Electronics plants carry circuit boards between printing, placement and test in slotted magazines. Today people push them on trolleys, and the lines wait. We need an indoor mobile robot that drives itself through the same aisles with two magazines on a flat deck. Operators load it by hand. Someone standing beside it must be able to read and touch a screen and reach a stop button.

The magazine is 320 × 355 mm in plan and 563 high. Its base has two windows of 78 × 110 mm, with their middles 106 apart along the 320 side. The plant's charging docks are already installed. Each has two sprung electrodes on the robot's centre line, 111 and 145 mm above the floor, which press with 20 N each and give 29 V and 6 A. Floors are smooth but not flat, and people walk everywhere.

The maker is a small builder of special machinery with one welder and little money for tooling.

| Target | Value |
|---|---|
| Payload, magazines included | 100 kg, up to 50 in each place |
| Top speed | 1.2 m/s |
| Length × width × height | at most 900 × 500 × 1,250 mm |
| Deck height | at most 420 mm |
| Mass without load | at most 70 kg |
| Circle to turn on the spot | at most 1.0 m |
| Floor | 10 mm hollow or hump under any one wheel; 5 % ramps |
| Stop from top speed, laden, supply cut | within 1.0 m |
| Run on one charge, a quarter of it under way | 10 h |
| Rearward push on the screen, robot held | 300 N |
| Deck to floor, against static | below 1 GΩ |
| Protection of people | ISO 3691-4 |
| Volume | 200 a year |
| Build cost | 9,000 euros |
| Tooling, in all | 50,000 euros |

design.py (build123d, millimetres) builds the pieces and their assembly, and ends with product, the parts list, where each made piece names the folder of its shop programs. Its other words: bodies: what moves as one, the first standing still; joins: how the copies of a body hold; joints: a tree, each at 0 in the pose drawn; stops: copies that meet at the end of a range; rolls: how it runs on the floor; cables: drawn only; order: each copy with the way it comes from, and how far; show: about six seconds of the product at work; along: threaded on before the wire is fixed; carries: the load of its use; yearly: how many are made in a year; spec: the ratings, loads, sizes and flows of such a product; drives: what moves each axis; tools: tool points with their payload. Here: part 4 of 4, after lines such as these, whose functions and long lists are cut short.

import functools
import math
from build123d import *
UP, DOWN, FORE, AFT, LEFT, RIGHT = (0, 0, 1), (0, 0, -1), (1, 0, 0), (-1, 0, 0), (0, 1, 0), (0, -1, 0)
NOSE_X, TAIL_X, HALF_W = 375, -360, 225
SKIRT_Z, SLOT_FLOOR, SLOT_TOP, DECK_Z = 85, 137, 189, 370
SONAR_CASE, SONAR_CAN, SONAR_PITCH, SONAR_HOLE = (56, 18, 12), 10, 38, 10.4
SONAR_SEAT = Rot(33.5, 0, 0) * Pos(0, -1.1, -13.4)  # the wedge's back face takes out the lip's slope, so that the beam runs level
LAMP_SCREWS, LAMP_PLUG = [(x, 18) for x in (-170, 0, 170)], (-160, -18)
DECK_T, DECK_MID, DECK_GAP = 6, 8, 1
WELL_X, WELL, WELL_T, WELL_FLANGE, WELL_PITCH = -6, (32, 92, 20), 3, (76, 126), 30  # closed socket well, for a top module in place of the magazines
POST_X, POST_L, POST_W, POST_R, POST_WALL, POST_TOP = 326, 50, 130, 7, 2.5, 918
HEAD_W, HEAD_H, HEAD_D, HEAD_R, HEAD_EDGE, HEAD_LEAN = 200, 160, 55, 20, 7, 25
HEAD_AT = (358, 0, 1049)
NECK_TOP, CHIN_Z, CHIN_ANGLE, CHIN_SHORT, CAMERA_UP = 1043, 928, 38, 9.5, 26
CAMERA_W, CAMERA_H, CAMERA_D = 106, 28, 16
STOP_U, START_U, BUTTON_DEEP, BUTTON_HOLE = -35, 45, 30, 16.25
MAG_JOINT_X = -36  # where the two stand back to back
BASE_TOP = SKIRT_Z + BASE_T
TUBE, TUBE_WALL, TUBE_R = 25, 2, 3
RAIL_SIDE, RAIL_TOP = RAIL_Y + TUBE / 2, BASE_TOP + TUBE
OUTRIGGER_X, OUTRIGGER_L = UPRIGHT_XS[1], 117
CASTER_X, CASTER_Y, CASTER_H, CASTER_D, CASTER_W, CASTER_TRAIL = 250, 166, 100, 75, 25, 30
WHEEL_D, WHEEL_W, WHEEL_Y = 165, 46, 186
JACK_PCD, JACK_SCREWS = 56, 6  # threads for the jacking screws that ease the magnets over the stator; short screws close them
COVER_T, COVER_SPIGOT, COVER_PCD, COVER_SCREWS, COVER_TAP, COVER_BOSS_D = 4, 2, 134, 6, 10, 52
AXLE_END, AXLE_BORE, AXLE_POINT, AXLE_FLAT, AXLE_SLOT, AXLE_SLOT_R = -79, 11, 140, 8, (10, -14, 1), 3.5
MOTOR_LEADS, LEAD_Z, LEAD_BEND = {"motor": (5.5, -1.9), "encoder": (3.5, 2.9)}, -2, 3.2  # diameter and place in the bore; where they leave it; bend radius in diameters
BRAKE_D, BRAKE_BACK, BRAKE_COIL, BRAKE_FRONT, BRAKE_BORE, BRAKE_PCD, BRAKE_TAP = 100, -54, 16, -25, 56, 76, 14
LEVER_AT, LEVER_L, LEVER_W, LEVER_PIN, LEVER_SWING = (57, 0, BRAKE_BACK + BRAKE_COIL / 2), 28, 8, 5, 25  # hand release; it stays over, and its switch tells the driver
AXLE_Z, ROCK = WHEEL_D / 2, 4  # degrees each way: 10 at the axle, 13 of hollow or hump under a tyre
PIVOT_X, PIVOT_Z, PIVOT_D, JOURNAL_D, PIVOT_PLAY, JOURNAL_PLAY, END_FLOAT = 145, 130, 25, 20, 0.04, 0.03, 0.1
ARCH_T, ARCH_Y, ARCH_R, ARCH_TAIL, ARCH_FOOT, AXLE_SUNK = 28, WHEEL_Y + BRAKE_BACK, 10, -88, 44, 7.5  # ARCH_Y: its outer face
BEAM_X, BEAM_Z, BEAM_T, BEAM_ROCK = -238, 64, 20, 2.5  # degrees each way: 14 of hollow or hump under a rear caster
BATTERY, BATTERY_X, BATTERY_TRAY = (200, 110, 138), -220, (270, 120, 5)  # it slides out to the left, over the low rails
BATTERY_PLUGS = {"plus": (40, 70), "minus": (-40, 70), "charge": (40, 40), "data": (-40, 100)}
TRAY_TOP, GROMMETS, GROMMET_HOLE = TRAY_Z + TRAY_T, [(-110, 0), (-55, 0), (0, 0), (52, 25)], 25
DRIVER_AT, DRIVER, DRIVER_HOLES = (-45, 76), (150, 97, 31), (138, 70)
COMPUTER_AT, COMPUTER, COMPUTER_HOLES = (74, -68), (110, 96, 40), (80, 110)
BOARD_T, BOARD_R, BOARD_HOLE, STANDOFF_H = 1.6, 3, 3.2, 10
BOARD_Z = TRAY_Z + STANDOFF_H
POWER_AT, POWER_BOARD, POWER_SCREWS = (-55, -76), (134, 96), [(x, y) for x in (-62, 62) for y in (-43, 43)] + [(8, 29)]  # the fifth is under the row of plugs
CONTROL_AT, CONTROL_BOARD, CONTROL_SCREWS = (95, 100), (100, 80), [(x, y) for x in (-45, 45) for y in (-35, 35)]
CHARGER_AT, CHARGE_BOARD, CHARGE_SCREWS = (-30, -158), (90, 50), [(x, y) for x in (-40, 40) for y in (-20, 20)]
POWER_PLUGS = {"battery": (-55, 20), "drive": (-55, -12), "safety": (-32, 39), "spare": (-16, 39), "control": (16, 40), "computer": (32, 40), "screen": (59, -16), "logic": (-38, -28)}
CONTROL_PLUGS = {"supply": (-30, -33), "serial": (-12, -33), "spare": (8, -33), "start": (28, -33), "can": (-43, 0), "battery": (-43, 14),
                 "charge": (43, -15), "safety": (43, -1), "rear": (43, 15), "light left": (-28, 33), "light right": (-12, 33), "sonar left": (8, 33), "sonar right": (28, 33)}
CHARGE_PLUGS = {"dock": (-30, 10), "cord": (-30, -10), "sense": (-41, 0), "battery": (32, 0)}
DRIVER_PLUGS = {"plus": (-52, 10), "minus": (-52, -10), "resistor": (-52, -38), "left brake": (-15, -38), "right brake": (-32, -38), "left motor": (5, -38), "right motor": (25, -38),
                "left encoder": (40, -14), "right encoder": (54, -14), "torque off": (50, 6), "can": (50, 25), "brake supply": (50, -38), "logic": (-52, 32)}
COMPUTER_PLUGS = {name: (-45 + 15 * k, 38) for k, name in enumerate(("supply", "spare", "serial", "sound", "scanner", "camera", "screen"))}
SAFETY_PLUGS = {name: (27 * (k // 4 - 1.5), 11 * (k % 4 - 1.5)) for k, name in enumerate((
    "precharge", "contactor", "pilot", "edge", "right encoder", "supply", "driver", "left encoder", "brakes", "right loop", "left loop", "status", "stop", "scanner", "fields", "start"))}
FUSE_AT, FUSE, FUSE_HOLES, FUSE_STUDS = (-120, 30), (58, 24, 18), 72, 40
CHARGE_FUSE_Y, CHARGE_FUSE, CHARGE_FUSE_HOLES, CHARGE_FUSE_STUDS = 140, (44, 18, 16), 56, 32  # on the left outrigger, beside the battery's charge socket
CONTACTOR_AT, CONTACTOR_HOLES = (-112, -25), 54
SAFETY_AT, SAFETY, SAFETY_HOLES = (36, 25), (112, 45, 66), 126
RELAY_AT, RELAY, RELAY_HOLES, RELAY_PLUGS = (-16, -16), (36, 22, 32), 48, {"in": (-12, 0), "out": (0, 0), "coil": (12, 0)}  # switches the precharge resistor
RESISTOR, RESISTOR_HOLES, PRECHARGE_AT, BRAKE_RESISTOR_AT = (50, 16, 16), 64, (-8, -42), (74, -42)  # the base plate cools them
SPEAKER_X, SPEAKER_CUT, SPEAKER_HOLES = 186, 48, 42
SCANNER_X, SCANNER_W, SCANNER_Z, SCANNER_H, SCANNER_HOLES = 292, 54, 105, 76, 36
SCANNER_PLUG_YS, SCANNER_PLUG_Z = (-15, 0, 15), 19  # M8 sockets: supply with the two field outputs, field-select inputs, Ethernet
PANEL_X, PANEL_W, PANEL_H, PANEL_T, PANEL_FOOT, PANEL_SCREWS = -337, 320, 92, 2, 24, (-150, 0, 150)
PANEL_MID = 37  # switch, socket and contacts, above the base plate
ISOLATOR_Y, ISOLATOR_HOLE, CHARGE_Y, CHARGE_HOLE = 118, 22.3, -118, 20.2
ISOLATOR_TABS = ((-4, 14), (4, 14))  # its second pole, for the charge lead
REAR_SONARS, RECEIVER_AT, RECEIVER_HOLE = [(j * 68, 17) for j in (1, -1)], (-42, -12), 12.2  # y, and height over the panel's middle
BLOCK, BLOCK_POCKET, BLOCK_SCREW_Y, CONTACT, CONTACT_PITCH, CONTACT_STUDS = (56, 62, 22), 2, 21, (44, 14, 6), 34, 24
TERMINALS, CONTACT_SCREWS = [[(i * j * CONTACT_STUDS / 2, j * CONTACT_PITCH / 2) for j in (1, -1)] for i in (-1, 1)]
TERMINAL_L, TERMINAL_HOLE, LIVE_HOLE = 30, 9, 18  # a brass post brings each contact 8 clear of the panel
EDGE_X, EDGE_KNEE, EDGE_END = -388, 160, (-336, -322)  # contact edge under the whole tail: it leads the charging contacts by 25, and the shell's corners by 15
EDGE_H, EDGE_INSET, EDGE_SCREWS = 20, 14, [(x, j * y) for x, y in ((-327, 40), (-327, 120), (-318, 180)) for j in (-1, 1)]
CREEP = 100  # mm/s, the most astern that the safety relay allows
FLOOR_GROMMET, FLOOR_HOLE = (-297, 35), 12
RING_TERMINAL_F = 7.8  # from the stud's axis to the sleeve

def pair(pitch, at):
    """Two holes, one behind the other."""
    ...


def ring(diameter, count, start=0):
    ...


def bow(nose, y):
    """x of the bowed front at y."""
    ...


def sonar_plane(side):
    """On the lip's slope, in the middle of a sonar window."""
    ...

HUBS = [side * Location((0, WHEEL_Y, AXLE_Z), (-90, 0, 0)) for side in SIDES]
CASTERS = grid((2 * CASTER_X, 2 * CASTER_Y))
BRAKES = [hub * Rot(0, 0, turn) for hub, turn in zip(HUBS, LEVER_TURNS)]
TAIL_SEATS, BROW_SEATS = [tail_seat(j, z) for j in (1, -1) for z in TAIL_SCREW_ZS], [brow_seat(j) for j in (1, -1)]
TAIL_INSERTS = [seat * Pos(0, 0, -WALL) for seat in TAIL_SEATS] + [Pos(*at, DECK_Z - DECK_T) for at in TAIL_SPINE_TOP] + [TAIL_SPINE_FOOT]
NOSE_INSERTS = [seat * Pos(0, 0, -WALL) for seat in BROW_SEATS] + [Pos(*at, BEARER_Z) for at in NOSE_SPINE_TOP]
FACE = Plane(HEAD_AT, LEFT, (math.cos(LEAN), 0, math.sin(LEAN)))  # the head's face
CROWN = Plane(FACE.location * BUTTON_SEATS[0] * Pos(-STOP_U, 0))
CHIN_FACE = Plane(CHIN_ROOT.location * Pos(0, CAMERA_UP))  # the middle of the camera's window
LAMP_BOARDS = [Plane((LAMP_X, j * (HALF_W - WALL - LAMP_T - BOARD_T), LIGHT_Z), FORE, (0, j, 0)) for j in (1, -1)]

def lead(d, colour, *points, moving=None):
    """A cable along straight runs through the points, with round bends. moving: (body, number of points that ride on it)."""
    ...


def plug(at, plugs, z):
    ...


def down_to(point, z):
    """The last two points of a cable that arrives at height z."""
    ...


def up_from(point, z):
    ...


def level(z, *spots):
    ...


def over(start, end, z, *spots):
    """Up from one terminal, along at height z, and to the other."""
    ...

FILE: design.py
def harness():
    power, control, charger = [plug(at, plugs, BOARD_Z + BOARD_T) for at, plugs in ((POWER_AT, POWER_PLUGS), (CONTROL_AT, CONTROL_PLUGS), (CHARGER_AT, CHARGE_PLUGS))]
    driver, computer = plug(DRIVER_AT, DRIVER_PLUGS, TRAY_TOP + DRIVER[2] + 6), plug(COMPUTER_AT, COMPUTER_PLUGS, TRAY_TOP + COMPUTER[2] + 3)
    relay, bridge = plug(SAFETY_AT, SAFETY_PLUGS, BASE_TOP + SAFETY[2] + 8), plug(RELAY_AT, RELAY_PLUGS, BASE_TOP + RELAY[2] + 6)
    fuse = [(x, y, BASE_TOP + 25) for x, y in pair(FUSE_STUDS, FUSE_AT)]
    charge_fuse = [(OUTRIGGER_X, CHARGE_FUSE_Y + j * CHARGE_FUSE_STUDS / 2, RAIL_TOP + CHARGE_FUSE[2] + 7) for j in (-1, 1)]
    contactor = [(CONTACTOR_AT[0] + x, CONTACTOR_AT[1] + y, BASE_TOP + 57) for x, y in ((10, 0), (-10, 0), (0, -12))]
    precharge, dump = [level(BASE_TOP + RESISTOR[2], *pair(RESISTOR[0] - 10, at)) for at in (PRECHARGE_AT, BRAKE_RESISTOR_AT)]
    inside, mid = PANEL_X + PANEL_T, BASE_TOP + PANEL_MID
    isolator = [(inside + 37, ISOLATOR_Y + j * 10, mid + 4.5) for j in (-1, 1)]
    charge_pole = [(inside + 37, ISOLATOR_Y + y, mid + z + 3) for y, z in ISOLATOR_TABS]
    pins = [(WELL_X, k * WELL_PITCH, DECK_Z - DECK_T - WELL[2] - WELL_T - 13) for k in (-1, 0, 1)]
    scanner = [(SCANNER_X - SCANNER_W / 2 - 8, y, SCANNER_Z + SCANNER_PLUG_Z) for y in SCANNER_PLUG_YS]
    rear = [(inside + SONAR_CASE[2] / 2, y, mid + z + SONAR_CASE[1] / 2) for y, z in REAR_SONARS]
    lamp = [tuple(p.from_local_coords((*LAMP_PLUG, 0))) for p in LAMP_BOARDS]

    def cell(name, y, dx=0):
        """Out of one of the battery's sockets, as far as y."""
        x, z = BATTERY_X + BATTERY_PLUGS[name][0] + dx, RAIL_TOP + BATTERY_TRAY[2] + BATTERY_PLUGS[name][1]
        return level(z, (x, BATTERY[0] / 2 + 8), (x, y))

    def through_tray(start, end, low, high, grommet, dx, dy, rise=0):
        hole = (GROMMETS[grommet][0] + dx, GROMMETS[grommet][1] + dy)
        return [*up_from(start, low), *level(low + rise, hole), *level(high, hole), *down_to(end, high)]

    def post(start, bend, y, z):
        """From a unit in the head, down the post and under the deck."""
        return [FACE.from_local_coords(start), FACE.from_local_coords(bend), (POST_X, y, CHIN_Z + 20), (POST_X, y, z)]

    def sonar(side):
        """From the back of a front sonar, over the low rail."""
        start, bend = [(sonar_plane(side).location * SONAR_SEAT * Pos(-side * 22, 0, -SONAR_CASE[2] - out)).position for out in (0, 14)]
        return [start, bend, (270, side * 76, 124), (208, side * 48, 124)]

    def astern(start, x, z):
        return [start, (x, *start[1:]), (x, start[1], z)]

    cables = [
        # battery and drive
        lead(5.5, "red", *cell("plus", 128), (-122, 128, 191), (-122, 75, 176), *down_to(fuse[1], 161)),
        lead(5.5, "red", *over(fuse[0], isolator[0], 282)),
        lead(5.5, "red", *over(isolator[1], power("battery", dy=3.6), 290)),
        lead(5.5, "black", *cell("minus", 150), (-260, 150, 298), (-160, -30, 298), *down_to(power("battery", dy=-3.6), 298)),
        lead(5.5, "red", *through_tray(contactor[0], power("drive", dy=3.6), 180, 310, 0, 5, -3, 35)),
        lead(5.5, "red", *through_tray(contactor[1], driver("plus"), 180, 310, 0, -5, 3, 35)),
        lead(5.5, "black", *over(power("drive", dy=-3.6), driver("minus"), 326, (-125, 30))),
        lead(3, "white", *over((contactor[0][0] + 4, *contactor[0][1:]), bridge("in"), 162)),
        lead(3, "white", *over(bridge("out"), precharge[1], 142)),
        lead(3, "white", *over(precharge[0], (contactor[1][0], contactor[1][1] - 4, contactor[1][2]), 162, (contactor[1][0], -52))),
        *[lead(2.5, "white", *through_tray(end, driver("resistor", dy=j * 2), 174 + 3 * j, 292, 1, -6, j * 2)) for end, j in zip(dump, (-1, 1))],
        lead(2.5, "red", *over(power("logic"), driver("logic"), 319, (-80, 90))),
        # charging
        lead(5, "grey", *astern((inside + 13, CHARGE_Y - 3, mid), -304, 280), *down_to(charger("cord"), 280)),
        *[lead(3.5, colour, *over((PANEL_X - BLOCK[2] + BLOCK_POCKET + TERMINAL_L + 2, -u, mid + v + RING_TERMINAL_F + 4), charger("dock", dx=j * 2.75), 273 + 2 * j, (-170, -120)))
          for colour, (u, v), j in zip(("red", "black"), TERMINALS, (1, -1))],
        lead(3, "red", *cell("charge", charge_fuse[0][1], 3), *down_to(charge_fuse[0], 161)),
        lead(3, "red", *over(charge_fuse[1], charge_pole[1], 268, (-276, charge_fuse[1][1]), (-276, charge_pole[1][1]))),
        lead(3, "red", *over(charge_pole[0], charger("battery", dx=-2.5), 306, (-175, -104))),
        lead(3, "black", *cell("charge", 128, -6), (-192, 128, 190), (-192, 128, 310), (-170, -96, 310), *down_to(charger("battery", dx=2.5), 310)),
        lead(2.5, "blue", *over(charger("sense"), control("charge"), 324)),  # two cores
        lead(3.5, "blue", *cell("data", 124), (-260, 124, 290), *down_to(control("battery"), 290)),
        # stop circuit
        lead(4, "grey", *through_tray(relay("supply"), power("safety"), 181, 284, 1, -2.5, -6)),
        lead(4, "yellow", *over(relay("contactor"), contactor[2], 188, (-35, -30))),
        lead(4, "yellow", *over(relay("precharge"), bridge("coil", dy=-2), 188)),
        lead(2.5, "brown", *through_tray(relay("brakes"), driver("brake supply"), 185, 292, 3, 0, -7, 40)),
        lead(4, "yellow", *through_tray(relay("driver"), driver("torque off"), 195, 316, 1, 6, 0)),
        lead(3, "grey", *through_tray(relay("status"), control("safety"), 185, 322, 3, 4, 6, 40)),
        lead(4.5, "yellow", *post((STOP_U, HEAD_H / 2 - 34, -BUTTON_DEEP), (-24, -15, -BUTTON_DEEP - 5), -22, 326), (198, -38, 326), (198, -38, 190), *down_to(relay("stop"), 190)),
        lead(3.5, "yellow", *post((START_U + 2, HEAD_H / 2 - 33, -BUTTON_DEEP), (27, -15, -BUTTON_DEEP - 5), 28, 326), (205, 28, 326), (205, 28, 190), *down_to(relay("start"), 190)),
        lead(4.5, "yellow", scanner[0], (215, *scanner[0][1:]), (215, scanner[0][1], 183), *down_to(relay("scanner"), 183)),
        lead(4.5, "yellow", scanner[1], (215, *scanner[1][1:]), (215, scanner[1][1], 183), *down_to(relay("fields"), 183)),
        lead(3.5, "yellow", *astern((EDGE_INSET - bow(-TAIL_X, FLOOR_GROMMET[1]), FLOOR_GROMMET[1], SKIRT_Z - 14), FLOOR_GROMMET[0], 274), (-148, 45, 274), (-148, 45, 205), *down_to(relay("edge"), 205)),
        lead(3, "yellow", *astern((inside + 13, CHARGE_Y + 3, mid), -310, 286), (-148, -10, 286), (-148, -10, 176), *down_to(relay("pilot"), 176)),
        # supplies, sensors and data
        lead(4, "grey", *over(power("computer"), computer("supply"), 303)),
        lead(4, "grey", *over(power("control"), control("supply"), 274, (-20, -18), (70, -12))),
        lead(4, "blue", *over(control("can"), driver("can"), 296)),
        lead(3.5, "blue", *over(control("serial"), computer("serial"), 301)),
        lead(4.5, "green", scanner[2], (225, *scanner[2][1:]), (225, scanner[2][1], 304), (200, -16, 302), (115, -8, 302), *down_to(computer("scanner"), 302)),
        lead(3.5, "grey", *sonar(1), (208, 48, 284), (206, 100, 284), *down_to(control("sonar left"), 284)),
        lead(3.5, "grey", *sonar(-1), (208, -48, 272), (218, 45, 272), (218, 80, 280), (195, 150, 291), *down_to(control("sonar right"), 291)),
        lead(3.5, "grey", *over((rear[0][0], rear[0][1] + 22, rear[0][2]), control("rear"), 316, (-300, 110))),
        lead(3.5, "grey", *over(rear[0], rear[1], 200)),
        lead(3.5, "grey", *astern((inside + 24, RECEIVER_AT[0], mid + RECEIVER_AT[1]), -298, 175), *down_to((rear[1][0], rear[1][1] + 20, rear[1][2]), 175)),
        lead(3.5, "white", lamp[0], (lamp[0][0], 175, lamp[0][2]), (lamp[0][0], 175, 280), *down_to(control("light left"), 280)),
        lead(3.5, "white", lamp[1], (lamp[1][0], -175, lamp[1][2]), (lamp[1][0], -175, 322), (-200, 150, 322), *down_to(control("light right"), 322)),
        lead(3, "grey", *over((SPEAKER_X, 0, SKIRT_Z + 32), computer("sound"), 314)),
        *[lead(4, colour, *over(start, socket, z)) for colour, start, socket, z in zip(("grey", "green", "blue"), (power("spare"), computer("spare"), control("spare")), pins, (311, 309, 307))],
        lead(3.5, "grey", *post((START_U - 2, HEAD_H / 2 - 33, -BUTTON_DEEP), (21, -15, -BUTTON_DEEP - 5), 20, 314), (200, 40, 314), (135, 40, 314), *down_to(control("start"), 314)),
        lead(4, "grey", *post((-12, 12, -20), (-16, -20, -28), -10, 320), (200, -26, 320), (140, -45, 320), *down_to(power("screen"), 320)),
        lead(5, "black", *post((12, 12, -20), (12, -20, -28), 10, 317), *down_to(computer("screen"), 317)),
        lead(4, "black", CHIN_FACE.from_local_coords((0, 0, -CAMERA_D)), CHIN_FACE.from_local_coords((0, 0, -CAMERA_D - 50)), (POST_X - 12, 0, CHIN_Z - 50), (POST_X, -4, DECK_Z + 60), (POST_X, -4, 308), (125, -6, 308), *down_to(computer("camera"), 308)),
    ]
    for j, side, hub, brake in zip((1, -1), ("left", "right"), HUBS, BRAKES):  # each motor's phases and its encoder leave through the axle; like the brake's lead they rise in a slack bow
        hole, z = (GROMMETS[2][0] - 2, GROMMETS[2][1] + j * 3.5), 306 - 5 * j
        ends = [(*hole, 218), (*hole, z), *down_to(driver(f"{side} motor"), z)], down_to(relay(f"{side} encoder"), 208)
        for (d, x), colour, end in zip(MOTOR_LEADS.values(), ("black", "grey"), ends):
            start = [(hub * Pos(x, y, w)).position for y, w in ((-20, LEAD_Z), (0, LEAD_Z), (0, AXLE_END - 18), (-55, AXLE_END - 18))]
            slack = (start[-1].X + 45 + 2 * j * x, start[-1].Y)
            cables.append(lead(d, colour, *start, (*slack, 172), (*slack, end[0][2]), *end, moving=(f"{side} carrier", 4)))
        cables.append(lead(3.5, "grey", *through_tray(relay(f"{side} loop"), driver(f"{side} encoder"), 185, 297 + 3 * j, 3, 0, 2.4 * j, 40)))
        start = [(brake * Pos(-BRAKE_D / 2 - out, 0, LEVER_AT[2])).position for out in (5, 20)]
        y, hole = start[0].Y, (GROMMETS[1][0] + 3, GROMMETS[1][1] + j * 5.5)
        cables.append(lead(4, "brown", *start, (start[1].X, y, 150), (20, y, 180), (20, y, 225), *level(225, hole), *level(296 - 2 * j, hole), *down_to(driver(f"{side} brake"), 296 - 2 * j), moving=(f"{side} carrier", 3)))
    return cables


# ================================================================ product

def named(name, count, first=1):
    return [f"{name}-{k}" for k in range(first, first + count)]


def of(side, *names):
    """The copies that belong to drive module, caster or magazine number side; a name may come with its count."""
    return [c for n in names for name, count in [n if isinstance(n, tuple) else (n, 1)] for c in named(name, count, side * count + 1)]


def made(folder, material, finish, **more):
    return {"folder": folder, "material": material, "finish": finish, **more}


def bought(name, material, finish, grams, **more):
    return {"bought": name, "material": material, "finish": finish, "grams": grams, **more}


def thread(male, d, pitch, z0, z1, x=0, y=0):
    return {"male": male, "d": d, "pitch": pitch, "from": [x, y, z0], "to": [x, y, z1]}


def put(names, way=None, travel=40):
    names = [names] if isinstance(names, str) else names
    return {"put": names, "from": list(way), "travel": travel} if way else {"put": names}


def bring(names, *moves):
    """Along several straight moves, given from its place outward as (way, distance)."""
    return {"put": [names] if isinstance(names, str) else names, "path": [list(Vector(way) * far) for way, far in moves]}


def each_along(names, places):
    """One step a copy, each along the z of its own place."""
    return [put(name, Plane(place).z_dir, 15) for name, place in zip(names, places)]


def group(name, *steps):
    return {"group": name, "steps": list(steps)}


STEEL, STRONG_STEEL, ALU, SHEET_ALU = "mild steel S235", "structural steel S355", "aluminium 6061-T6", "aluminium 5052-H32"
FRAME_PAINT, WHITE = "dark grey paint", "#ecebf0 paint"
CASTER = "apparatus castor 75 x 25, grey polyurethane on nylon, 100 high, plate 77 x 67 for M8, 75 kg"
MOTOR = "frameless outer-rotor torque motor 126 x 24, bore 76, 24 V 150 W, 7 N m, 15 N m peak, Hall sensors"
ENCODER = "magnetic encoder ring 58 and reader board, 4096 steps"
STOP = "emergency stop button 16 mm, 28 mm head, twist release, 2 NC"
BRAKE = "hollow spring-applied brake 100 x 29, 7 N m, 24 V 18 W, latching hand release with switch"
START = "panel push button 16 mm, momentary, high domed, 2 NO, 3 A, with a lit ring"
ISOLATOR = "two-pole battery isolator switch 22 mm, 48 V, 100 A and 20 A"
GX20 = "charger socket, round, M20 with nut, 4 pins, 10 A"
M12 = "circular connector M12 {}, {} pins, panel, rear mount, {}"
RING_TERMINAL = "crimp ring terminal M4, blue, 1.5-2.5 mm2"
RECEIVER = "infrared dock beacon receiver, M12 barrel with nut, 12 V 0.2 W, RS485"
COMPUTER_UNIT = "fanless navigation computer 12 V 18 W with two Wi-Fi aerials"
SCREEN = "7 inch touch monitor 5 V 4 W"
BUSH = bought("flanged composite bush 20 x 23 x 11.5, flange 30", "steel with a PTFE lining", "bright steel", 12)
SHIM_RING = bought("shim ring 20 x 28 x 2, steel, DIN 988", "steel", "bright steel", 4.7)
BUMPER_PAD = bought("self-adhesive polyurethane bumper pad 30 x 20 x 3, Shore A 90", "rubber", "#c8862a rubber", 2.1)
MAGAZINE = "PCB magazine 355 x 320 x 563, 50 slots, conductive"

pieces = {
    "Base plate": made("base_plate", STEEL, FRAME_PAINT),
    "Caster beam": made("caster_beam", STEEL, FRAME_PAINT),
    "Caster seat": made("caster_seat", STRONG_STEEL, FRAME_PAINT),
    "Low rail": made("low_rail", STEEL, FRAME_PAINT),
    "Cross rail": made("cross_rail", STEEL, FRAME_PAINT),
    "Outrigger": made("outrigger", STEEL, FRAME_PAINT),
    "Pivot lug": made("pivot_lug", STEEL, FRAME_PAINT),
    "Beam lug": made("beam_lug", STEEL, FRAME_PAINT),
    "Bumper bar": made("bumper_bar", STEEL, FRAME_PAINT),
    "Upright": made("upright", STEEL, FRAME_PAINT),
    "Top rail": made("top_rail", STEEL, FRAME_PAINT),
    "Deck bearer": made("deck_bearer", STEEL, FRAME_PAINT),
    "Post bearer": made("post_bearer", STEEL, FRAME_PAINT),
    "Axle": made("axle", "alloy steel 42CrMo4", "ground steel"),
    "Stator spider": made("stator_spider", ALU, "aluminium"),
    "Hub drum": made("hub_drum", ALU, "#2b3040 anodised aluminium"),
    "Hub cover": made("hub_cover", ALU, "#2b3040 anodised aluminium"),
    "Tyre": made("tyre", "rubber NR", "black rubber"),
    "Carrier arch": made("carrier_arch", ALU, "anodised aluminium"),
    "Caster shelf": made("caster_shelf", ALU, "anodised aluminium"),
    "Axle cap": made("axle_cap", "steel C45", "zinc steel"),
    "Pivot shaft": made("pivot_shaft", "alloy steel 42CrMo4", "ground steel"),
    "Beam pin": made("beam_pin", "alloy steel 42CrMo4", "ground steel"),
    "Pillar": made("pillar", "free-cutting steel 11SMnPb30", "zinc steel"),
    "Buffer": made("buffer", "TPU", "#c8862a rubber"),
    "Battery tray": made("battery_tray", SHEET_ALU, "aluminium"),
    "Battery strap": made("battery_strap", "steel DC01", "zinc steel"),
    "Scanner saddle": made("scanner_saddle", "steel DC01", "black paint"),
    "Rear panel": made("rear_panel", "steel DC01", "black paint"),
    "Contact block": made("contact_block", "acetal (POM)", "black plastic"),
    "Charging contact": made("charging_contact", "copper", "nickel"),
    "Electronics tray": made("electronics_tray", SHEET_ALU, "aluminium"),
    "Power board": made("power_board", "FR4", "green"),
    "Control board": made("control_board", "FR4", "green"),
    "Charge board": made("charge_board", "FR4", "green"),
    "Light board": made("light_board", "FR4", "white"),
    "Left shell": made("left_shell", "ABS", WHITE),
    "Right shell": made("right_shell", "ABS", WHITE),
    "Lip": made("lip", "ABS", WHITE),
    "Sonar wedge": made("sonar_wedge", "PA12", "black plastic"),
    "Top ledge": made("top_ledge", "ABS", "white plastic"),
    "Low ledge": made("low_ledge", "ABS", "white plastic"),
    "Tail spine": made("tail_spine", "ABS", "white plastic"),
    "Nose spine": made("nose_spine", "PA12", "white plastic"),
    "Nose cleat": made("nose_cleat", "ABS", "white plastic"),
    "Diffuser": made("diffuser", "acrylic", "#bfe0ff plastic"),
    "Deck": made("deck", SHEET_ALU, "#2e2c36 paint"),
    "Socket well": made("socket_well", "PA12", "black plastic"),
    "Well lid": made("well_lid", SHEET_ALU, "#2e2c36 paint"),
    "Locator": made("locator", "acetal (POM)", "black plastic"),
    "Post foot": made("post_foot", STRONG_STEEL, WHITE),
    "Post collar": made("post_collar", STRONG_STEEL, WHITE),
    "Post": made("post", "aluminium 6063-T6", WHITE),
    "Head stay": made("head_stay", SHEET_ALU, "aluminium"),
    "Neck": made("neck", "ABS", WHITE),
    "Head back": made("head_back", "ABS", WHITE),
    "Head housing": made("head_housing", "ABS", WHITE),

    "Caster plate": bought(CASTER, "zinc steel", "zinc steel", 150),
    "Caster fork": bought(CASTER, "zinc steel", "zinc steel", 190),
    "Caster wheel": bought(CASTER, "pa6", "#b9b9be plastic", 65),
    "Caster tread": bought(CASTER, "rubber", "#45454b rubber", 35),
    "Caster screw": bought("socket cap screw M8 x 10, 12.9, with a thread lock patch", "alloy steel", "blackened steel", 11, threads=[thread(True, 8, 1.25, 0, -10)]),  # ISO 4762, DIN 267-27
    "Stator": bought(MOTOR, "laminated silicon steel", "steel", 630),
    "Stator windings": bought(MOTOR, "copper", "copper", 340),
    "Rotor magnet ring": bought(MOTOR, "steel ring with neodymium magnets", "nickel", 390),
    "Encoder ring": bought(ENCODER, "hard ferrite", "black ferrite", 12),
    "Encoder reader": bought(ENCODER, "glass-epoxy board", "green", 16),
    "Drum bearing inner ring": {"bought": "BEARING 6003"},
    "Drum bearing outer ring": {"bought": "BEARING 6003"},
    "Cover bearing inner ring": {"bought": "BEARING 6004"},
    "Cover bearing outer ring": {"bought": "BEARING 6004"},
    "Stator key": bought("parallel key DIN6885 A 4 x 4 x 10, steel C45", "steel C45", "bright steel", 1.15),
    "Cable potting": bought("polyurethane potting compound, Shore A 70", "rubber", "black rubber", 5),
    "Post grout": bought("two-part gap-filling structural epoxy, white", "epoxy", "white plastic", 11),
    "Shaft seal": bought("rotary shaft seal 20 x 35 x 7, type A, nbr", "rubber", "black rubber", 10),
    "Brake body": bought(BRAKE, "steel", "blackened steel", 1150, threads=[thread(False, 5, 0.8, BRAKE_BACK, BRAKE_BACK + BRAKE_TAP, *at) for at in ring(BRAKE_PCD, 6)]),
    "Brake disc": bought(BRAKE, "aluminium with friction linings", "#6b5a48 plastic", 34),
    "Brake lever": bought(BRAKE, "zinc steel", "zinc steel", 18),
    "Pivot bush": BUSH,
    "Pivot shim": SHIM_RING,
    "Pivot washer": bought("large or penny washer ISO7093 M10, 30 x 2.5, zinc steel", "zinc steel", "zinc steel", 12),
    "Nose pad": BUMPER_PAD,
    "Beam bush": BUSH,
    "Beam shim": SHIM_RING,
    "Beam pad": BUMPER_PAD,
    "Stay washer": bought("large or penny washer ISO7093 M5, 15 x 1, zinc steel", "zinc steel", "zinc steel", 1.2),
    "Battery": bought("lithium iron phosphate battery pack 25.6 V 20 Ah, 40 A, with protection board and thermistor, charge port and isolated RS485 gauge", "abs", "#2a6fc2 plastic", 5000),
    "Battery pad": bought("self-adhesive EPDM foam pad 50 x 30 x 6", "foam", "black rubber", 1.2),
    "Main fuse": bought("MIDI fuse 30 A 58 V in its holder", "pa6", "black plastic", 50),
    "Charge fuse": bought("blade fuse 10 A 58 V in its holder", "pa6", "black plastic", 24),
    "Contactor": bought("DC contactor 50 A, coil 24 V (18 to 32) 3 W with suppressor and mirror contact", "pa6", "black plastic", 130),
    "Safety relay": bought("programmable two-channel safety relay 24 V (18 to 32) 5 W, safe speed, direction and speed difference of two axes with looped-through encoder inputs, "
                           "automatic and monitored reset, 8k2 edge input, ten safe outputs to 2 A", "pa6", "yellow plastic", 420),
    "Precharge relay": bought("force-guided relay module 6 A, coil 24 V (18 to 32) 0.7 W with suppressor, 1 NO and 1 mirror contact", "pa6", "grey plastic", 40),
    "Precharge resistor": bought("aluminium-clad resistor 47 ohm with leads", "aluminium", "anodised aluminium", 36),
    "Braking resistor": bought("aluminium-clad braking resistor 2.2 ohm with leads, 500 J a pulse", "aluminium", "anodised aluminium", 36),
    "Safety edge": bought("safety contact edge 450 x 20 x 42 with mitred ends, on its rail, 8k2, switches within 3 mm", "rubber", "#c4c4c8 rubber", 330),
    "Floor grommet": bought("rubber grommet for a 12 mm hole, 12 x 6, 6 mm panel", "rubber", "black rubber", 1.6, flexible=True),
    "Loudspeaker": bought("voice loudspeaker 52 mm with closed back, 8 ohm 5 W", "zinc steel", "black", 105),
    "Drag strap": bought("antistatic drag strap, conductive rubber 20 x 2", "rubber", "black rubber", 6),
    "Laser scanner": bought("2D safety laser scanner 270 deg, 20 m, 24 V (9 to 32) 4 W, two field outputs, eight field sets with two-channel select inputs, Ethernet", "aluminium", "black", 220, threads=[thread(False, 4, 0.7, 0, 8, y=j * SCANNER_HOLES / 2) for j in (-1, 1)]),
    "Isolator": bought(ISOLATOR, "pa6", "black plastic", 90, threads=[thread(True, 22, 1.5, 0, 9)]),
    "Isolator knob": bought(ISOLATOR, "pa6", "red plastic", 5),
    "Isolator nut": bought(ISOLATOR, "pa6", "black plastic", 2, threads=[thread(False, 22, 1.5, 2, 6)]),
    "Charging socket": bought(GX20, "zinc alloy, nickel plated", "nickel", 17, threads=[thread(True, 20, 1, 0, 13)]),
    "Charging socket nut": bought(GX20, "brass, nickel plated", "nickel", 2.4, threads=[thread(False, 20, 1, 2, 4)]),
    "Dock receiver": bought(RECEIVER, "brass, nickel plated", "nickel", 18, threads=[thread(True, 12, 1, 0, 10)]),
    "Dock receiver nut": bought(RECEIVER, "brass, nickel plated", "nickel", 4.5, threads=[thread(False, 12, 1, 2, 6)]),
    **{name: bought(M12.format(*kind), "brass, nickel plated", "nickel", 20, threads=[thread(True, 16, 1.5, 0, 10)]) for name, kind in {
        "Expansion socket": ("A", 4, "250 V, 4 A"), "Network socket": ("D", 4, "250 V, 4 A"), "Signal socket": ("A", 8, "30 V, 2 A")}.items()},
    "Expansion socket nut": bought("panel nut M16 x 1.5, 19 across flats", "brass, nickel plated", "nickel", 2.8, threads=[thread(False, 16, 1.5, 0, 3)]),
    "Tray post": bought("male-female hexagon standoff M5 x 25 + 8, 8 across flats, brass", "brass", "brass", 11, threads=[thread(True, 5, 0.8, 0, -8), thread(False, 5, 0.8, TUBE, TUBE - 12)]),
    "Tray keeper": bought("shoulder screw 6 x 6, M5, 12.9", "alloy steel", "blackened steel", 5.4, threads=[thread(True, 5, 0.8, 0, -9.5)]),
    "Terminal post": bought("male-female hexagon standoff M4 x 30 + 6, 7 across flats, brass", "brass", "brass", 10,
                            threads=[thread(True, 4, 0.7, 0, -CONTACT[2]), thread(False, 4, 0.7, TERMINAL_L, TERMINAL_L - 12)]),
    "Ring terminal": bought(RING_TERMINAL, "copper, tinned", "tin", 0.74),
    "Ring terminal sleeve": bought(RING_TERMINAL, "pvc", "blue plastic", 0.09),
    "Grommet": bought("rubber grommet for a 25 mm hole, 25 x 19, 2 mm panel", "rubber", "black rubber", 3, flexible=True),
    "Motor driver": bought("two-channel hub servo driver 24 V, 2 x 15 A, 30 A peak, CAN, safe torque off, two brake outputs, braking chopper", "aluminium", "black anodised aluminium", 450),
    "Computer": bought(COMPUTER_UNIT, "aluminium", "#8d9298 anodised aluminium", 700),
    "Aerial": bought(COMPUTER_UNIT, "abs", "black plastic", 8),
    "Sonar": bought("ultrasonic range sensor 12 V 0.2 W, RS485, two transducers", "abs", "black plastic", 18),
    "Screen": bought(SCREEN, "abs", "#25232b plastic", 220),
    "Touch glass": bought(SCREEN, "glass", "#77739b plastic", 35),
    "Depth camera": bought("depth camera 5 V 2 W, USB", "abs", "#85868a plastic", 75),
    "Emergency stop": bought(STOP, "pa6", "black plastic", 10, threads=[thread(True, 16, 1, -0.5, -9.5)]),
    "Emergency stop head": bought(STOP, "pa6", "red plastic", 6),
    "Emergency stop nut": bought(STOP, "pa6", "grey plastic", 1.5, threads=[thread(False, 16, 1, 0, 4)]),
    "Start switch": bought(START, "stainless steel 304", "stainless steel", 14, threads=[thread(True, 16, 1, 0, -15)]),
    "Start button": bought(START, "stainless steel 304", "stainless steel", 6),
    "Start switch nut": bought(START, "nickel brass", "nickel", 2.4, threads=[thread(False, 16, 1, -2, -5)]),
    "Magazine frame": bought(MAGAZINE, "aluminium", "#a9a9b0 paint", 2450, prop=True),
    "Magazine rack": bought(MAGAZINE, "pp", "black plastic", 45, prop=True),
    "Magazine screw": bought(MAGAZINE, "zinc steel", "zinc steel", 2.6, prop=True),
    "Magazine fixed wall": bought(MAGAZINE, "pp", "black plastic", 1050, prop=True),
    "Magazine sliding wall": bought(MAGAZINE, "pp", "black plastic", 1150, prop=True),
    "Magazine wall frame": bought(MAGAZINE, "aluminium", "#a9a9b0 paint", 580, prop=True),
    "Magazine wall shoe": bought(MAGAZINE, "aluminium", "aluminium", 90, prop=True),
    "Magazine lock": bought(MAGAZINE, "pp", "#c9c43c plastic", 25, prop=True),
    **{name: {"bought": size, "finish": "zinc steel"} for name, size in {"Deck screw": "ISO10642 M6x12", "Rim screw": "ISO10642 M4x12"}.items()},
    **{name: {"bought": size} for name, size in {
        "Front caster screw": "ISO4762 M8x16", "Hub screw": "ISO7380 M4x10", "Drum screw": "ISO7380 M4x6", "Brake screw": "ISO4762 M5x40",
        "Lug screw": "ISO4762 M6x25", "Pivot screw": "ISO4762 M10x20", "Dowel": "ISO2338 5x20", "Shelf screw": "ISO4762 M6x40", "Cap screw": "ISO4762 M6x25",
        "Beam screw": "ISO4762 M6x25", "Buffer screw": "ISO4762 M6x8", "Pillar screw": "ISO4762 M6x16", "Bracket screw": "ISO7380 M5x8", "Edge screw": "ISO7380 M4x6",
        "Unit screw": "ISO7380 M4x8", "Speaker screw": "ISO7380 M3x6", "Strap screw": "ISO7380 M4x8", "Scanner screw": "ISO7380 M4x8",
        "Contact screw": "ISO4762 M4x25", "Terminal screw": "ISO7380 M4x8", "Block screw": "ISO4762 M4x12", "Tray screw": "ISO7380 M6x12", "Clinch nut": "CLINCH M4",
        "Standoff": "STANDOFF M3x10", "Board screw": "ISO7380 M3x6", "Ledge insert": "INSERT M4x8", "Ledge screw": "ISO7380 M4x12", "Shell screw": "ISO7380 M4x16",
        "Well insert": "INSERT M4x8", "Well screw": "ISO7380 M4x8", "Locator screw": "ISO10642 M5x25", "Foot screw": "ISO10642 M6x18",
        "Battery strap screw": "ISO7380 M4x6", "Battery tray screw": "ISO7380 M5x12", "Light screw": "ISO7380 M3x8",
        "Spine insert": "INSERT M4x8", "Tail spine screw": "ISO7380 M4x10", "Nose spine screw": "ISO10642 M4x16", "Tail screw": "ISO7380 M4x10", "Brow screw": "ISO7380 M4x10",
        "Stay screw": "ISO7380 M5x12", "Head insert": "INSERT M3x6", "Head screw": "ISO7380 M3x8"}.items()},
}

HANDS = (("left", LEFT, RIGHT), ("right", RIGHT, LEFT))  # name, outward, inward
CORNERS = ("rear right", "rear left", "front right", "front left")
SHELLS = ("Left shell-1", "Right shell-1")
MAG_PARTS = ("Magazine frame", ("Magazine rack", 4), ("Magazine screw", 12), "Magazine fixed wall", "Magazine sliding wall", "Magazine wall frame", "Magazine wall shoe", ("Magazine lock", 4))
bodies = {"frame": ["Base plate-1"], "stop button": ["Emergency stop head-1"], "start button": ["Start button-1"], "isolator knob": ["Isolator knob-1"]}
CASTER_PARTS, CASTER_ON = ("Caster plate", "Caster fork", "Caster wheel", "Caster tread"), ("rear beam", "rear beam", "right carrier", "left carrier")
joints, stops, drives, joins = [], [], [], []

for k, (side, out, _) in enumerate(HANDS):
    bodies[f"{side} carrier"] = of(3 - k, "Caster plate") + of(
        k, "Carrier arch", ("Pivot bush", 2), "Caster shelf", ("Dowel", 2), ("Shelf screw", 3), ("Front caster screw", 4), "Axle cap", ("Cap screw", 2), "Axle", "Cable potting", "Stator key",
        "Stator spider", "Stator", "Stator windings", "Encoder reader", "Drum bearing inner ring", "Cover bearing inner ring", "Brake body", ("Brake screw", 3))
    bodies[f"{side} wheel"] = of(k, "Hub drum", "Rotor magnet ring", "Tyre", "Hub cover", "Shaft seal", "Encoder ring", ("Hub screw", COVER_SCREWS), ("Drum screw", JACK_SCREWS),
                                 "Drum bearing outer ring", "Cover bearing outer ring", "Brake disc")
    bodies[f"{side} brake lever"] = of(k, "Brake lever")
    lever = Plane(BRAKES[k] * Pos(LEVER_AT))
    joints += [{"name": f"{side} suspension", "type": "hinge", "on": "frame", "moves": f"{side} carrier", "at": [PIVOT_X, out[1] * (ARCH_Y - ARCH_T / 2), PIVOT_Z], "axis": LEFT,
                "range": [-ROCK, ROCK], "holds_by": "load"},  # the floor sets it, through tyre and caster
               {"name": f"{side} drive", "type": "hinge", "on": f"{side} carrier", "moves": f"{side} wheel", "at": [0, out[1] * WHEEL_Y, AXLE_Z], "axis": LEFT},
               {"name": f"{side} brake release", "type": "hinge", "on": f"{side} carrier", "moves": f"{side} brake lever", "at": list(lever.origin), "axis": list(lever.y_dir), "range": [0, LEVER_SWING]}]
    stops += [{"joint": f"{side} suspension", "at": at, "between": [*of(k, "Carrier arch"), buffer]} for at, buffer in zip((-ROCK, ROCK), of(k, "Buffer", "Nose pad"))]
    drives.append({"joint": f"{side} drive", "by": of(k, "Stator", "Rotor magnet ring"), "rated": 7, "peak": 15, "speed": 835, "brake": True})  # 1.2 m/s
    joins += [[*of(k, a, b), how] for a, b, how in (
        ("Stator spider", "Axle", "press"), ("Cable potting", "Axle", "glue"), ("Stator", "Stator spider", "glue"), ("Encoder reader", "Stator spider", "glue"),
        ("Drum bearing outer ring", "Hub drum", "press"), ("Cover bearing outer ring", "Hub cover", "press"), ("Shaft seal", "Hub cover", "press"),
        ("Encoder ring", "Hub cover", "glue"), ("Rotor magnet ring", "Hub drum", "glue"), ("Tyre", "Hub drum", "overmould"))]
    joins += [[c, *of(k, "Carrier arch"), "press"] for c in of(k, ("Dowel", 2), ("Pivot bush", 2))] + [[*of(k, "Buffer", "Buffer screw"), "press"], [*of(k, "Nose pad"), "Base plate-1", "glue"]]
    joins += [[c, SHELLS[k], "glue"] for c in of(k, "Top ledge", "Low ledge", "Nose cleat")] + [[*of(k + 2, "Low ledge"), "Lip-1", "glue"]]  # ABS on ABS, solvent-bonded
    joins += [[*of(k, "Sonar wedge"), c, "glue"] for c in ("Lip-1", *of(k, "Sonar"))]  # two-part toughened epoxy, which keys into the sintered nylon; the ABS is scuffed
    joins += [[*of(k, "Diffuser"), SHELLS[k], "glue"], [*of(k + 2, "Sonar"), "Rear panel-1", "glue"]]  # taped
    joins += [[c, *of(k, "Top ledge"), "press"] for c in of(k, ("Ledge insert", 5))] + [[c, *of(k + 2, "Low ledge"), "press"] for c in of(k + 5, ("Ledge insert", 2))]  # melted in
    # the frame is MIG welded in a jig; the bores of both pairs of lugs and the threads for deck and post are cut afterwards
    joins += [[*of(k, "Low rail"), c, "weld"] for c in ["Base plate-1", *named("Cross rail", 2), *of(k, ("Upright", 3), "Outrigger", "Pivot lug")]]
    joins += [[*of(k, "Top rail"), c, "weld"] for c in [*of(k, ("Upright", 3)), *named("Deck bearer", 4), "Post bearer-1"]]
    joins += [[c, "Base plate-1", "weld"] for c in of(k, "Cross rail", "Outrigger", "Pivot lug", "Beam lug")]
    joins.append([*of(k, "Magazine frame"), "Deck-1", "rests"])

bodies["rear beam"] = ["Caster beam-1", "Beam pin-1", "Beam screw-1", *named("Beam shim", 2), *named("Caster seat", 2), *named("Caster plate", 2), *named("Caster screw", 8)]

joints.append({"name": "rear suspension", "type": "hinge", "on": "frame", "moves": "rear beam", "at": [BEAM_X, 0, BEAM_Z], "axis": FORE,
               "range": [-BEAM_ROCK, BEAM_ROCK], "holds_by": "load"})  # the floor sets it, through both casters
stops += [{"joint": "rear suspension", "at": at, "between": ["Caster beam-1", pad]} for at, pad in zip((-BEAM_ROCK, BEAM_ROCK), named("Beam pad", 2))]
joins += [[c, "Caster beam-1", "weld"] for c in named("Caster seat", 2)]  # MIG, all round, in a jig; the pin's bore and the casters' threads are cut afterwards
joins += [[*of(k, "Beam bush", "Beam lug"), "press"] for k in range(2)]  # with a mandrel through the other lug
joins += [[c, "Base plate-1", "glue"] for c in named("Beam pad", 2)]

for k, (corner, (x, y)) in enumerate(zip(CORNERS, CASTERS)):
    bodies[f"{corner} fork"], bodies[f"{corner} caster"] = of(k, "Caster fork"), of(k, "Caster wheel", "Caster tread")
    joints += [{"name": f"{corner} swivel", "type": "hinge", "on": CASTER_ON[k], "moves": f"{corner} fork", "at": [x, y, CASTER_H], "axis": UP},
               {"name": f"{corner} axle", "type": "hinge", "on": f"{corner} fork", "moves": f"{corner} caster", "at": [x - CASTER_TRAIL, y, CASTER_D / 2], "axis": LEFT}]
    joins.append([*of(k, "Caster tread", "Caster wheel"), "glue"])  # cast on by its maker

joints += [{"name": name, "type": "slide", "on": "frame", "moves": body, "at": list(CROWN.from_local_coords((u, 0, 0))), "axis": list(-CROWN.z_dir), "range": [0, travel]}
           for name, body, u, travel in (("stop", "stop button", STOP_U, 4), ("start", "start button", START_U, 2.5))]
joints.append({"name": "isolate", "type": "hinge", "on": "frame", "moves": "isolator knob", "at": [PANEL_X, ISOLATOR_Y, BASE_TOP + PANEL_MID], "axis": FORE, "range": [0, 90]})
joins += [[c, "Electronics tray-1", "press"] for c in named("Clinch nut", 8) + named("Standoff", 13)] + [[c, "Electronics tray-1", "snap"] for c in named("Grommet", len(GROMMETS))]
joins += [[c, "Head housing-1", "press"] for c in named("Head insert", 4)] + [[c, "Socket well-1", "press"] for c in named("Well insert", 2)]  # melted in
IN_TAIL_SPINE, IN_NOSE_SPINE = named("Spine insert", len(TAIL_INSERTS)), named("Spine insert", len(NOSE_INSERTS), len(TAIL_INSERTS) + 1)
joins += [[c, "Tail spine-1", "press"] for c in IN_TAIL_SPINE] + [[c, "Nose spine-1", "press"] for c in IN_NOSE_SPINE]  # melted in
joins += [["Head back-1", "Neck-1", "glue"], ["Depth camera-1", "Neck-1", "glue"], ["Screen-1", "Head housing-1", "glue"]]  # bonded on bare ABS; taped
joins += [["Bumper bar-1", "Base plate-1", "weld"], ["Post collar-1", "Post foot-1", "weld"], ["Floor grommet-1", "Base plate-1", "snap"]]
joins += [["Post grout-1", c, "glue"] for c in ("Post collar-1", "Post-1")] + [["Post-1", "Post foot-1", "glue"]]  # bedded on bare metal
joins.append(["Neck-1", "Post-1", "glue"])  # its spigot is bedded in polyurethane all round, and its shoulder stands on the tube
joins += [[c, "Battery strap-1", "glue"] for c in named("Battery pad", 2)]


def drive_module(k):
    side, out, inward = HANDS[k]
    one = lambda *names: of(k, *names)
    bushes = one(("Pivot bush", 2))
    return [
        group(f"{side} drum", put(one("Hub drum")), {"put": one("Tyre"), "in_place": "poured"},  # vulcanised on
              put(one("Drum bearing inner ring", "Drum bearing outer ring"), inward, 55), put(one("Rotor magnet ring"), inward, 45)),
        group(f"{side} cover", put(one("Hub cover")), put(one("Cover bearing inner ring", "Cover bearing outer ring"), out, 20), put(one("Shaft seal"), inward, 15), put(one("Encoder ring"), out, 15)),
        group(f"{side} motor", put(one("Axle")), put(one("Stator key"), DOWN, 15), put(one("Stator spider"), out, 50), put(one("Stator", "Stator windings"), inward, 100),
              put(one("Encoder reader"), inward, 90), {"put": one("Cable potting"), "in_place": "poured"}, put(f"@{side} drum", out, 60), put(f"@{side} cover", inward, 70),
              put(one(("Hub screw", COVER_SCREWS)), inward, 20), put(one(("Drum screw", JACK_SCREWS)), out, 15), put(one("Brake body", "Brake disc", "Brake lever"), inward, 60)),
        group(f"{side} carrier", put(one("Carrier arch")), put(bushes[0], out, 20), put(bushes[1], inward, 20), put(one(("Dowel", 2)), out, 20), put(one("Caster shelf"), out, 20),
              put(one(("Shelf screw", 3)), inward, 50), put(f"@{side} motor", DOWN, 110), put(one("Axle cap"), DOWN, 20), put(one(("Cap screw", 2)), DOWN, 30), put(one(("Brake screw", 3)), inward, 50)),
        put(one("Pivot shim"), out, 45), put(f"@{side} carrier", out, 135), put(one("Pivot washer"), out, 20), put(one("Pivot screw"), out, 30),
        put(of(3 - k, *CASTER_PARTS), DOWN, 40), put(one(("Front caster screw", 4)), DOWN, 30),
    ]


def shell_half(k):
    side, out, inward = HANDS[k]
    return [
        group(f"{side} cover set", put(SHELLS[k]), put(of(k, "Top ledge", "Low ledge", "Nose cleat", "Diffuser"), inward, 240), put(of(k, ("Ledge insert", 5)), UP, 20),
              put(of(k, "Light board"), inward, 240), put(of(k, ("Light screw", 3)), inward, 240)),
        put(f"@{side} cover set", out, 240), put(of(k, ("Shell screw", 2)), DOWN, 20),
    ]


# Screws in metal go in with medium threadlocker, and the hub covers on liquid gasket; neither is listed
order = [
    put("Base plate-1"), put(named("Low rail", 2), UP), put(named("Cross rail", 2) + named("Outrigger", 2) + named("Pivot lug", 2), UP), put("Bumper bar-1", UP),
    put(named("Upright", 6), UP), put(named("Top rail", 2), UP), put(named("Deck bearer", 4) + ["Post bearer-1"], UP), put(named("Beam lug", 2), DOWN),
    bring("Beam bush-1", (AFT, 12), (DOWN, 50)), bring("Beam bush-2", (FORE, 12), (DOWN, 50)), put(named("Beam pad", 2), DOWN, 20),
    group("rear beam", put("Caster beam-1"), put(named("Caster seat", 2), UP), *[put(of(k, *CASTER_PARTS), DOWN, 80) for k in range(2)], put(named("Caster screw", 8), DOWN, 30)),
    put("@rear beam", DOWN, 80), put(named("Beam shim", 2), DOWN, 50), put("Beam pin-1", FORE, 70), put("Beam screw-1", DOWN, 30),
    bring(["Safety relay-1", "Precharge relay-1", "Precharge resistor-1", "Braking resistor-1"], (UP, 80), (RIGHT, 300)),
    put(["Main fuse-1", "Charge fuse-1", "Contactor-1"], UP, 280), put(named("Unit screw", 14), UP, 300),
    put(["Loudspeaker-1", "Drag strap-1", "Safety edge-1"], DOWN, 40), put(named("Speaker screw", 4) + named("Edge screw", len(EDGE_SCREWS)) + ["Strap screw-1"], DOWN, 20), put("Floor grommet-1", UP, 15),
    group("scanner", put("Scanner saddle-1"), put("Laser scanner-1", UP), put(named("Scanner screw", 2), DOWN, 25)),
    bring("@scanner", (UP, 12), (FORE, 110)), bring(named("Bracket screw", 2), (UP, 60), (FORE, 110)),
    group("nose spine", put("Nose spine-1"), *each_along(IN_NOSE_SPINE, NOSE_INSERTS)), put("@nose spine", FORE, 60), put(named("Nose spine screw", 2), UP, 25),
    group("tail spine", put("Tail spine-1"), *each_along(IN_TAIL_SPINE, TAIL_INSERTS)),
    group("rear panel", put("Rear panel-1"), put("@tail spine", AFT), put("Tail spine screw-1", FORE),
          put("Contact block-1", AFT), put(named("Block screw", 2), FORE), put(named("Charging contact", 2), AFT),
          put(named("Contact screw", 2) + named("Terminal post", 2), FORE), put(named("Ring terminal", 2) + named("Ring terminal sleeve", 2), FORE), put(named("Terminal screw", 2), FORE),
          put(["Isolator-1", "Isolator knob-1"], FORE, 60), put(["Charging socket-1", "Dock receiver-1", *named("Sonar", 2, 3)], FORE), put(["Isolator nut-1", "Charging socket nut-1", "Dock receiver nut-1"], AFT)),
    put("@rear panel", AFT, 70), put(named("Bracket screw", 3, 3), UP, 100),
    *[bring(of(k, *names), (UP, 30), (out, 130)) for names in (("Buffer screw", ("Tray post", 2)), ("Buffer", "Nose pad")) for k, (_, out, _) in enumerate(HANDS)],
    bring(named("Tray keeper", 2), (UP, 15), (RIGHT, 130)),
    put("Pivot shaft-1", LEFT, 280), put(named("Lug screw", 2), UP, 40), *drive_module(0), *drive_module(1),
    put(named("Pillar", 4), UP, 30), put(named("Pillar screw", 4), DOWN, 30),
    group("tray", put("Electronics tray-1"), put(named("Clinch nut", 8) + named("Standoff", 13), DOWN, 30), put(named("Grommet", len(GROMMETS)), UP, 15), put("Motor driver-1", UP),
          put(["Computer-1", *named("Aerial", 2)], UP), put(named("Unit screw", 8, 15), UP, 50), put(["Power board-1", "Control board-1", "Charge board-1"], UP, 50), put(named("Board screw", 13), UP, 50)),
    bring("@tray", (UP, 10), (LEFT, 420)), put(named("Tray screw", 4), UP, 130),
    group("strap", put("Battery strap-1"), put(named("Battery pad", 2), DOWN, 150)),
    group("battery", put("Battery tray-1"), put("Battery-1", UP), put("@strap", UP, 150), put(named("Battery strap screw", 4), UP, 150)),
    put("@battery", LEFT, 370), put(named("Battery tray screw", 2), UP, 20),  # it is changed the same way, on its wheels, with the left shell off
    *[group(f"{side} sonar", put(of(k, "Sonar wedge")), put(of(k, "Sonar"), -Plane(sonar_plane(out[1]).location * SONAR_SEAT).z_dir, 15)) for k, (side, out, _) in enumerate(HANDS)],
    group("lip", put("Lip-1"), put(named("Low ledge", 2, 3), DOWN, 30), put(named("Ledge insert", 4, 11), DOWN, 20),
          *[bring(f"@{side} sonar", (-sonar_plane(out[1]).z_dir, 10), (DOWN, 50)) for side, out, _ in HANDS]),
    put("@lip", FORE, 280), put(named("Ledge screw", 4), DOWN, 20),
    group("well", put("Socket well-1"), put(["Expansion socket-1", "Network socket-1", "Signal socket-1"], DOWN, 35), put(named("Expansion socket nut", 3) + named("Well insert", 2), UP, 30)),
    group("deck", put("Deck-1"), put("@well", DOWN, 20), put(named("Well screw", 4), DOWN, 30), put("Well lid-1", UP, 20), put(named("Rim screw", 2, 11), UP, 20),
          put(named("Locator", 8), UP, 20), put(named("Locator screw", 8), UP, 30)),
    put("@deck", UP, 60), put(named("Deck screw", 8) + named("Rim screw", 2, 13), UP, 20),
    group("post", put("Post foot-1"), put("Post collar-1", UP), put("Post-1", UP, 60), {"put": ["Post grout-1"], "in_place": "poured"},
          put(named("Head stay", 2), UP, 100), put(named("Stay screw", 4), AFT, 20)),
    put("@post", UP), put(named("Foot screw", 4), UP, 25),
    group("neck", put("Neck-1"), bring("Depth camera-1", (-CHIN_FACE.z_dir, 8), (UP, 100))),
    put("@neck", UP, 140), put("Head back-1", FACE.y_dir, 90), put(named("Stay washer", 4), FACE.z_dir, 20), put(named("Stay screw", 4, 5), FACE.z_dir, 30),
    group("head", put("Head housing-1"), put(named("Head insert", 4), -FACE.z_dir, 50),
          put(["Emergency stop-1", "Emergency stop head-1"], CROWN.z_dir), put(["Start switch-1", "Start button-1"], CROWN.z_dir),
          bring(["Emergency stop nut-1", "Start switch nut-1"], (-CROWN.z_dir, 40), (-FACE.z_dir, 40)), put(["Screen-1", "Touch glass-1"], FACE.z_dir)),
    put("@head", FACE.z_dir, 60), put(named("Head screw", 4), -FACE.z_dir, 60),
    *shell_half(0), *shell_half(1), put(named("Rim screw", 10), UP, 20),  # either half comes off by itself, and opens drive module, fuses and tray
    *each_along(named("Tail screw", len(TAIL_SEATS)), TAIL_SEATS), *each_along(named("Brow screw", 2), BROW_SEATS),  # the latter through the base plate and the lip's notch
    put(of(0, *MAG_PARTS), UP, 25), put(of(1, *MAG_PARTS), UP, 25),
]

product = {
    "name": "Magazine transport robot",
    "yearly": 200,
    "pieces": pieces,
    "bodies": bodies,
    "joins": joins,
    "joints": joints,
    "stops": stops,
    "drives": drives,
    "tools": [{"on": "Deck-1", "at": [MAG_JOINT_X, 0, DECK_Z], "payload_kg": 100}],
    "carries": [{"on": ["Deck-1"], "newtons": 1000}],
    "rolls": {"along": FORE, "wheels": [[f"{side} drive", *of(k, "Tyre")] for k, (side, _, _) in enumerate(HANDS)] + [[f"{c} axle", *of(k, "Caster tread")] for k, c in enumerate(CORNERS)]},
    # Rails:
    #   25.6 V, 30 A: battery > main fuse > isolator > power board (4 mm2).
    #   29 V, 6 A: dock contacts or cord socket > charge board (a fuse and diodes for each, so neither makes the other live) > the isolator's second pole
    #     > 10 A charge fuse beside the battery > its charge port (1.5 mm2). With the isolator off, the battery reaches nothing on the tray.
    #   25.6 V, 25 A: power board's drive fuse > contactor > the motor driver's bus (4 mm2); above 31 V the driver's chopper feeds the braking resistor.
    #     Precharge relay and resistor, in series, bridge the contactor for the 0.5 s before it closes (2,200 uF to 99 %); at all other times the relay is open.
    #   25.6 V: a 3 A fuse for safety relay, both coils, brakes and scanner; a 3 A fuse for the deck's power socket; a 5 A fuse for both converters,
    #     and behind it a 2 A fuse for the driver's logic and the encoders, which stay up when the contactor is open.
    #   12 V, 3 A: computer, control board (and from it lights, sonars and dock receiver). 5 V, 2 A: screen. Each voltage has its own kind of plug.
    #   Minus: the 4 mm2 leads are the only returns of battery and driver. The sense, logic and brake supply leads have no ground core, and the CAN lead's drain wire ends on 10 kohm;
    #     the battery's gauge, the torque-off inputs and the safety relay's encoder inputs are isolated.
    # Each hub motor: one channel of the motor driver, by a phase cable (9 A rated, 20 A peak) through its axle. Its Hall and encoder cable is looped through the safety relay,
    #   which checks the one against the other for safe speed and direction.
    # Each brake: one brake output of the driver (0.75 A, then held at half voltage), by a cable that also brings back the lever's switch. The safety relay feeds these outputs,
    #   so either unit alone closes the brakes: 170 N at the floor, 1.07 m/s2 laden.
    # Safety relay: it picks the scanner's field by the faster wheel: 0.11, 0.24, 0.6, 1.2 and 2.0 m ahead of the lip, up to 0.1, 0.3, 0.6, 0.9 and 1.2 m/s (0.15 s, 0.42 m/s2 down a 5 % ramp, 0.08 m to spare).
    #   Field broken: it has the control board ramp the wheels down, and takes torque and brake supply away at rest, or at once if they lag the ramp.
    #     The contactor stays in, and the robot goes on by itself 2 s after the field is clear.
    #   Stop button (two NC contacts) or the pilot pins of a plugged-in cord: the same stop, then the contactor drops, and it latches.
    #   Rear edge pressed, a wheel astern faster than CREEP, or ahead faster than 1.2 m/s, or too sharp a turn: torque, brakes and contactor at once, and it latches.
    #     Turns: the wheels' speeds may differ by 0.3, 0.2 and 0.15 m/s with the faster one at up to 0.6, 0.9 and 1.2 m/s, which keeps them under 0.5 m/s2; up to 0.3 m/s they are free.
    #     From CREEP the rear edge's stop takes 13 mm: 3 to switch, 5 in 0.05 s, 5 to brake. The edge passes under the dock's sprung electrodes.
    #   One NO contact of the start button resets a latch, through the mirror contacts of contactor and precharge relay.
    # Control board: CAN to the driver, serial line to the computer, RS485 to four sonars, dock receiver and battery gauge, dock and cord voltage through 100 kohm each,
    #   both light boards, the start button's second contact and lamp, the relay's status contact, deck signal socket.
    # Computer: Ethernet to scanner and deck socket, USB to the depth camera, video and touch to the screen, sound to the loudspeaker. No fan.
    "cables": harness(),
    "order": order,
    "show": [
        {"move": {"start": 2.5}, "seconds": 0.3},
        {"move": {"start": 0}, "light": True, "seconds": 0.3},
        {"move": {"roll": 900}, "seconds": 2.2},
        {"move": {f"{c} swivel": 180 for c in CORNERS}, "seconds": 0.8},
        {"move": {"roll": 900 - 2 * CREEP}, "seconds": 2.2, "steady": True},
        {"move": {"stop": 4}, "seconds": 0.3},
    ],
    "spec": {"grams": 60000, "size": [NOSE_X - EDGE_X, 2 * HALF_W, 1135], "volts": 25.6, "watts": 350, "run_hours": 8,
             "loads": [{"on": "Head housing-1", "newtons": 300, "way": AFT, "at": HEAD_AT}]},
}
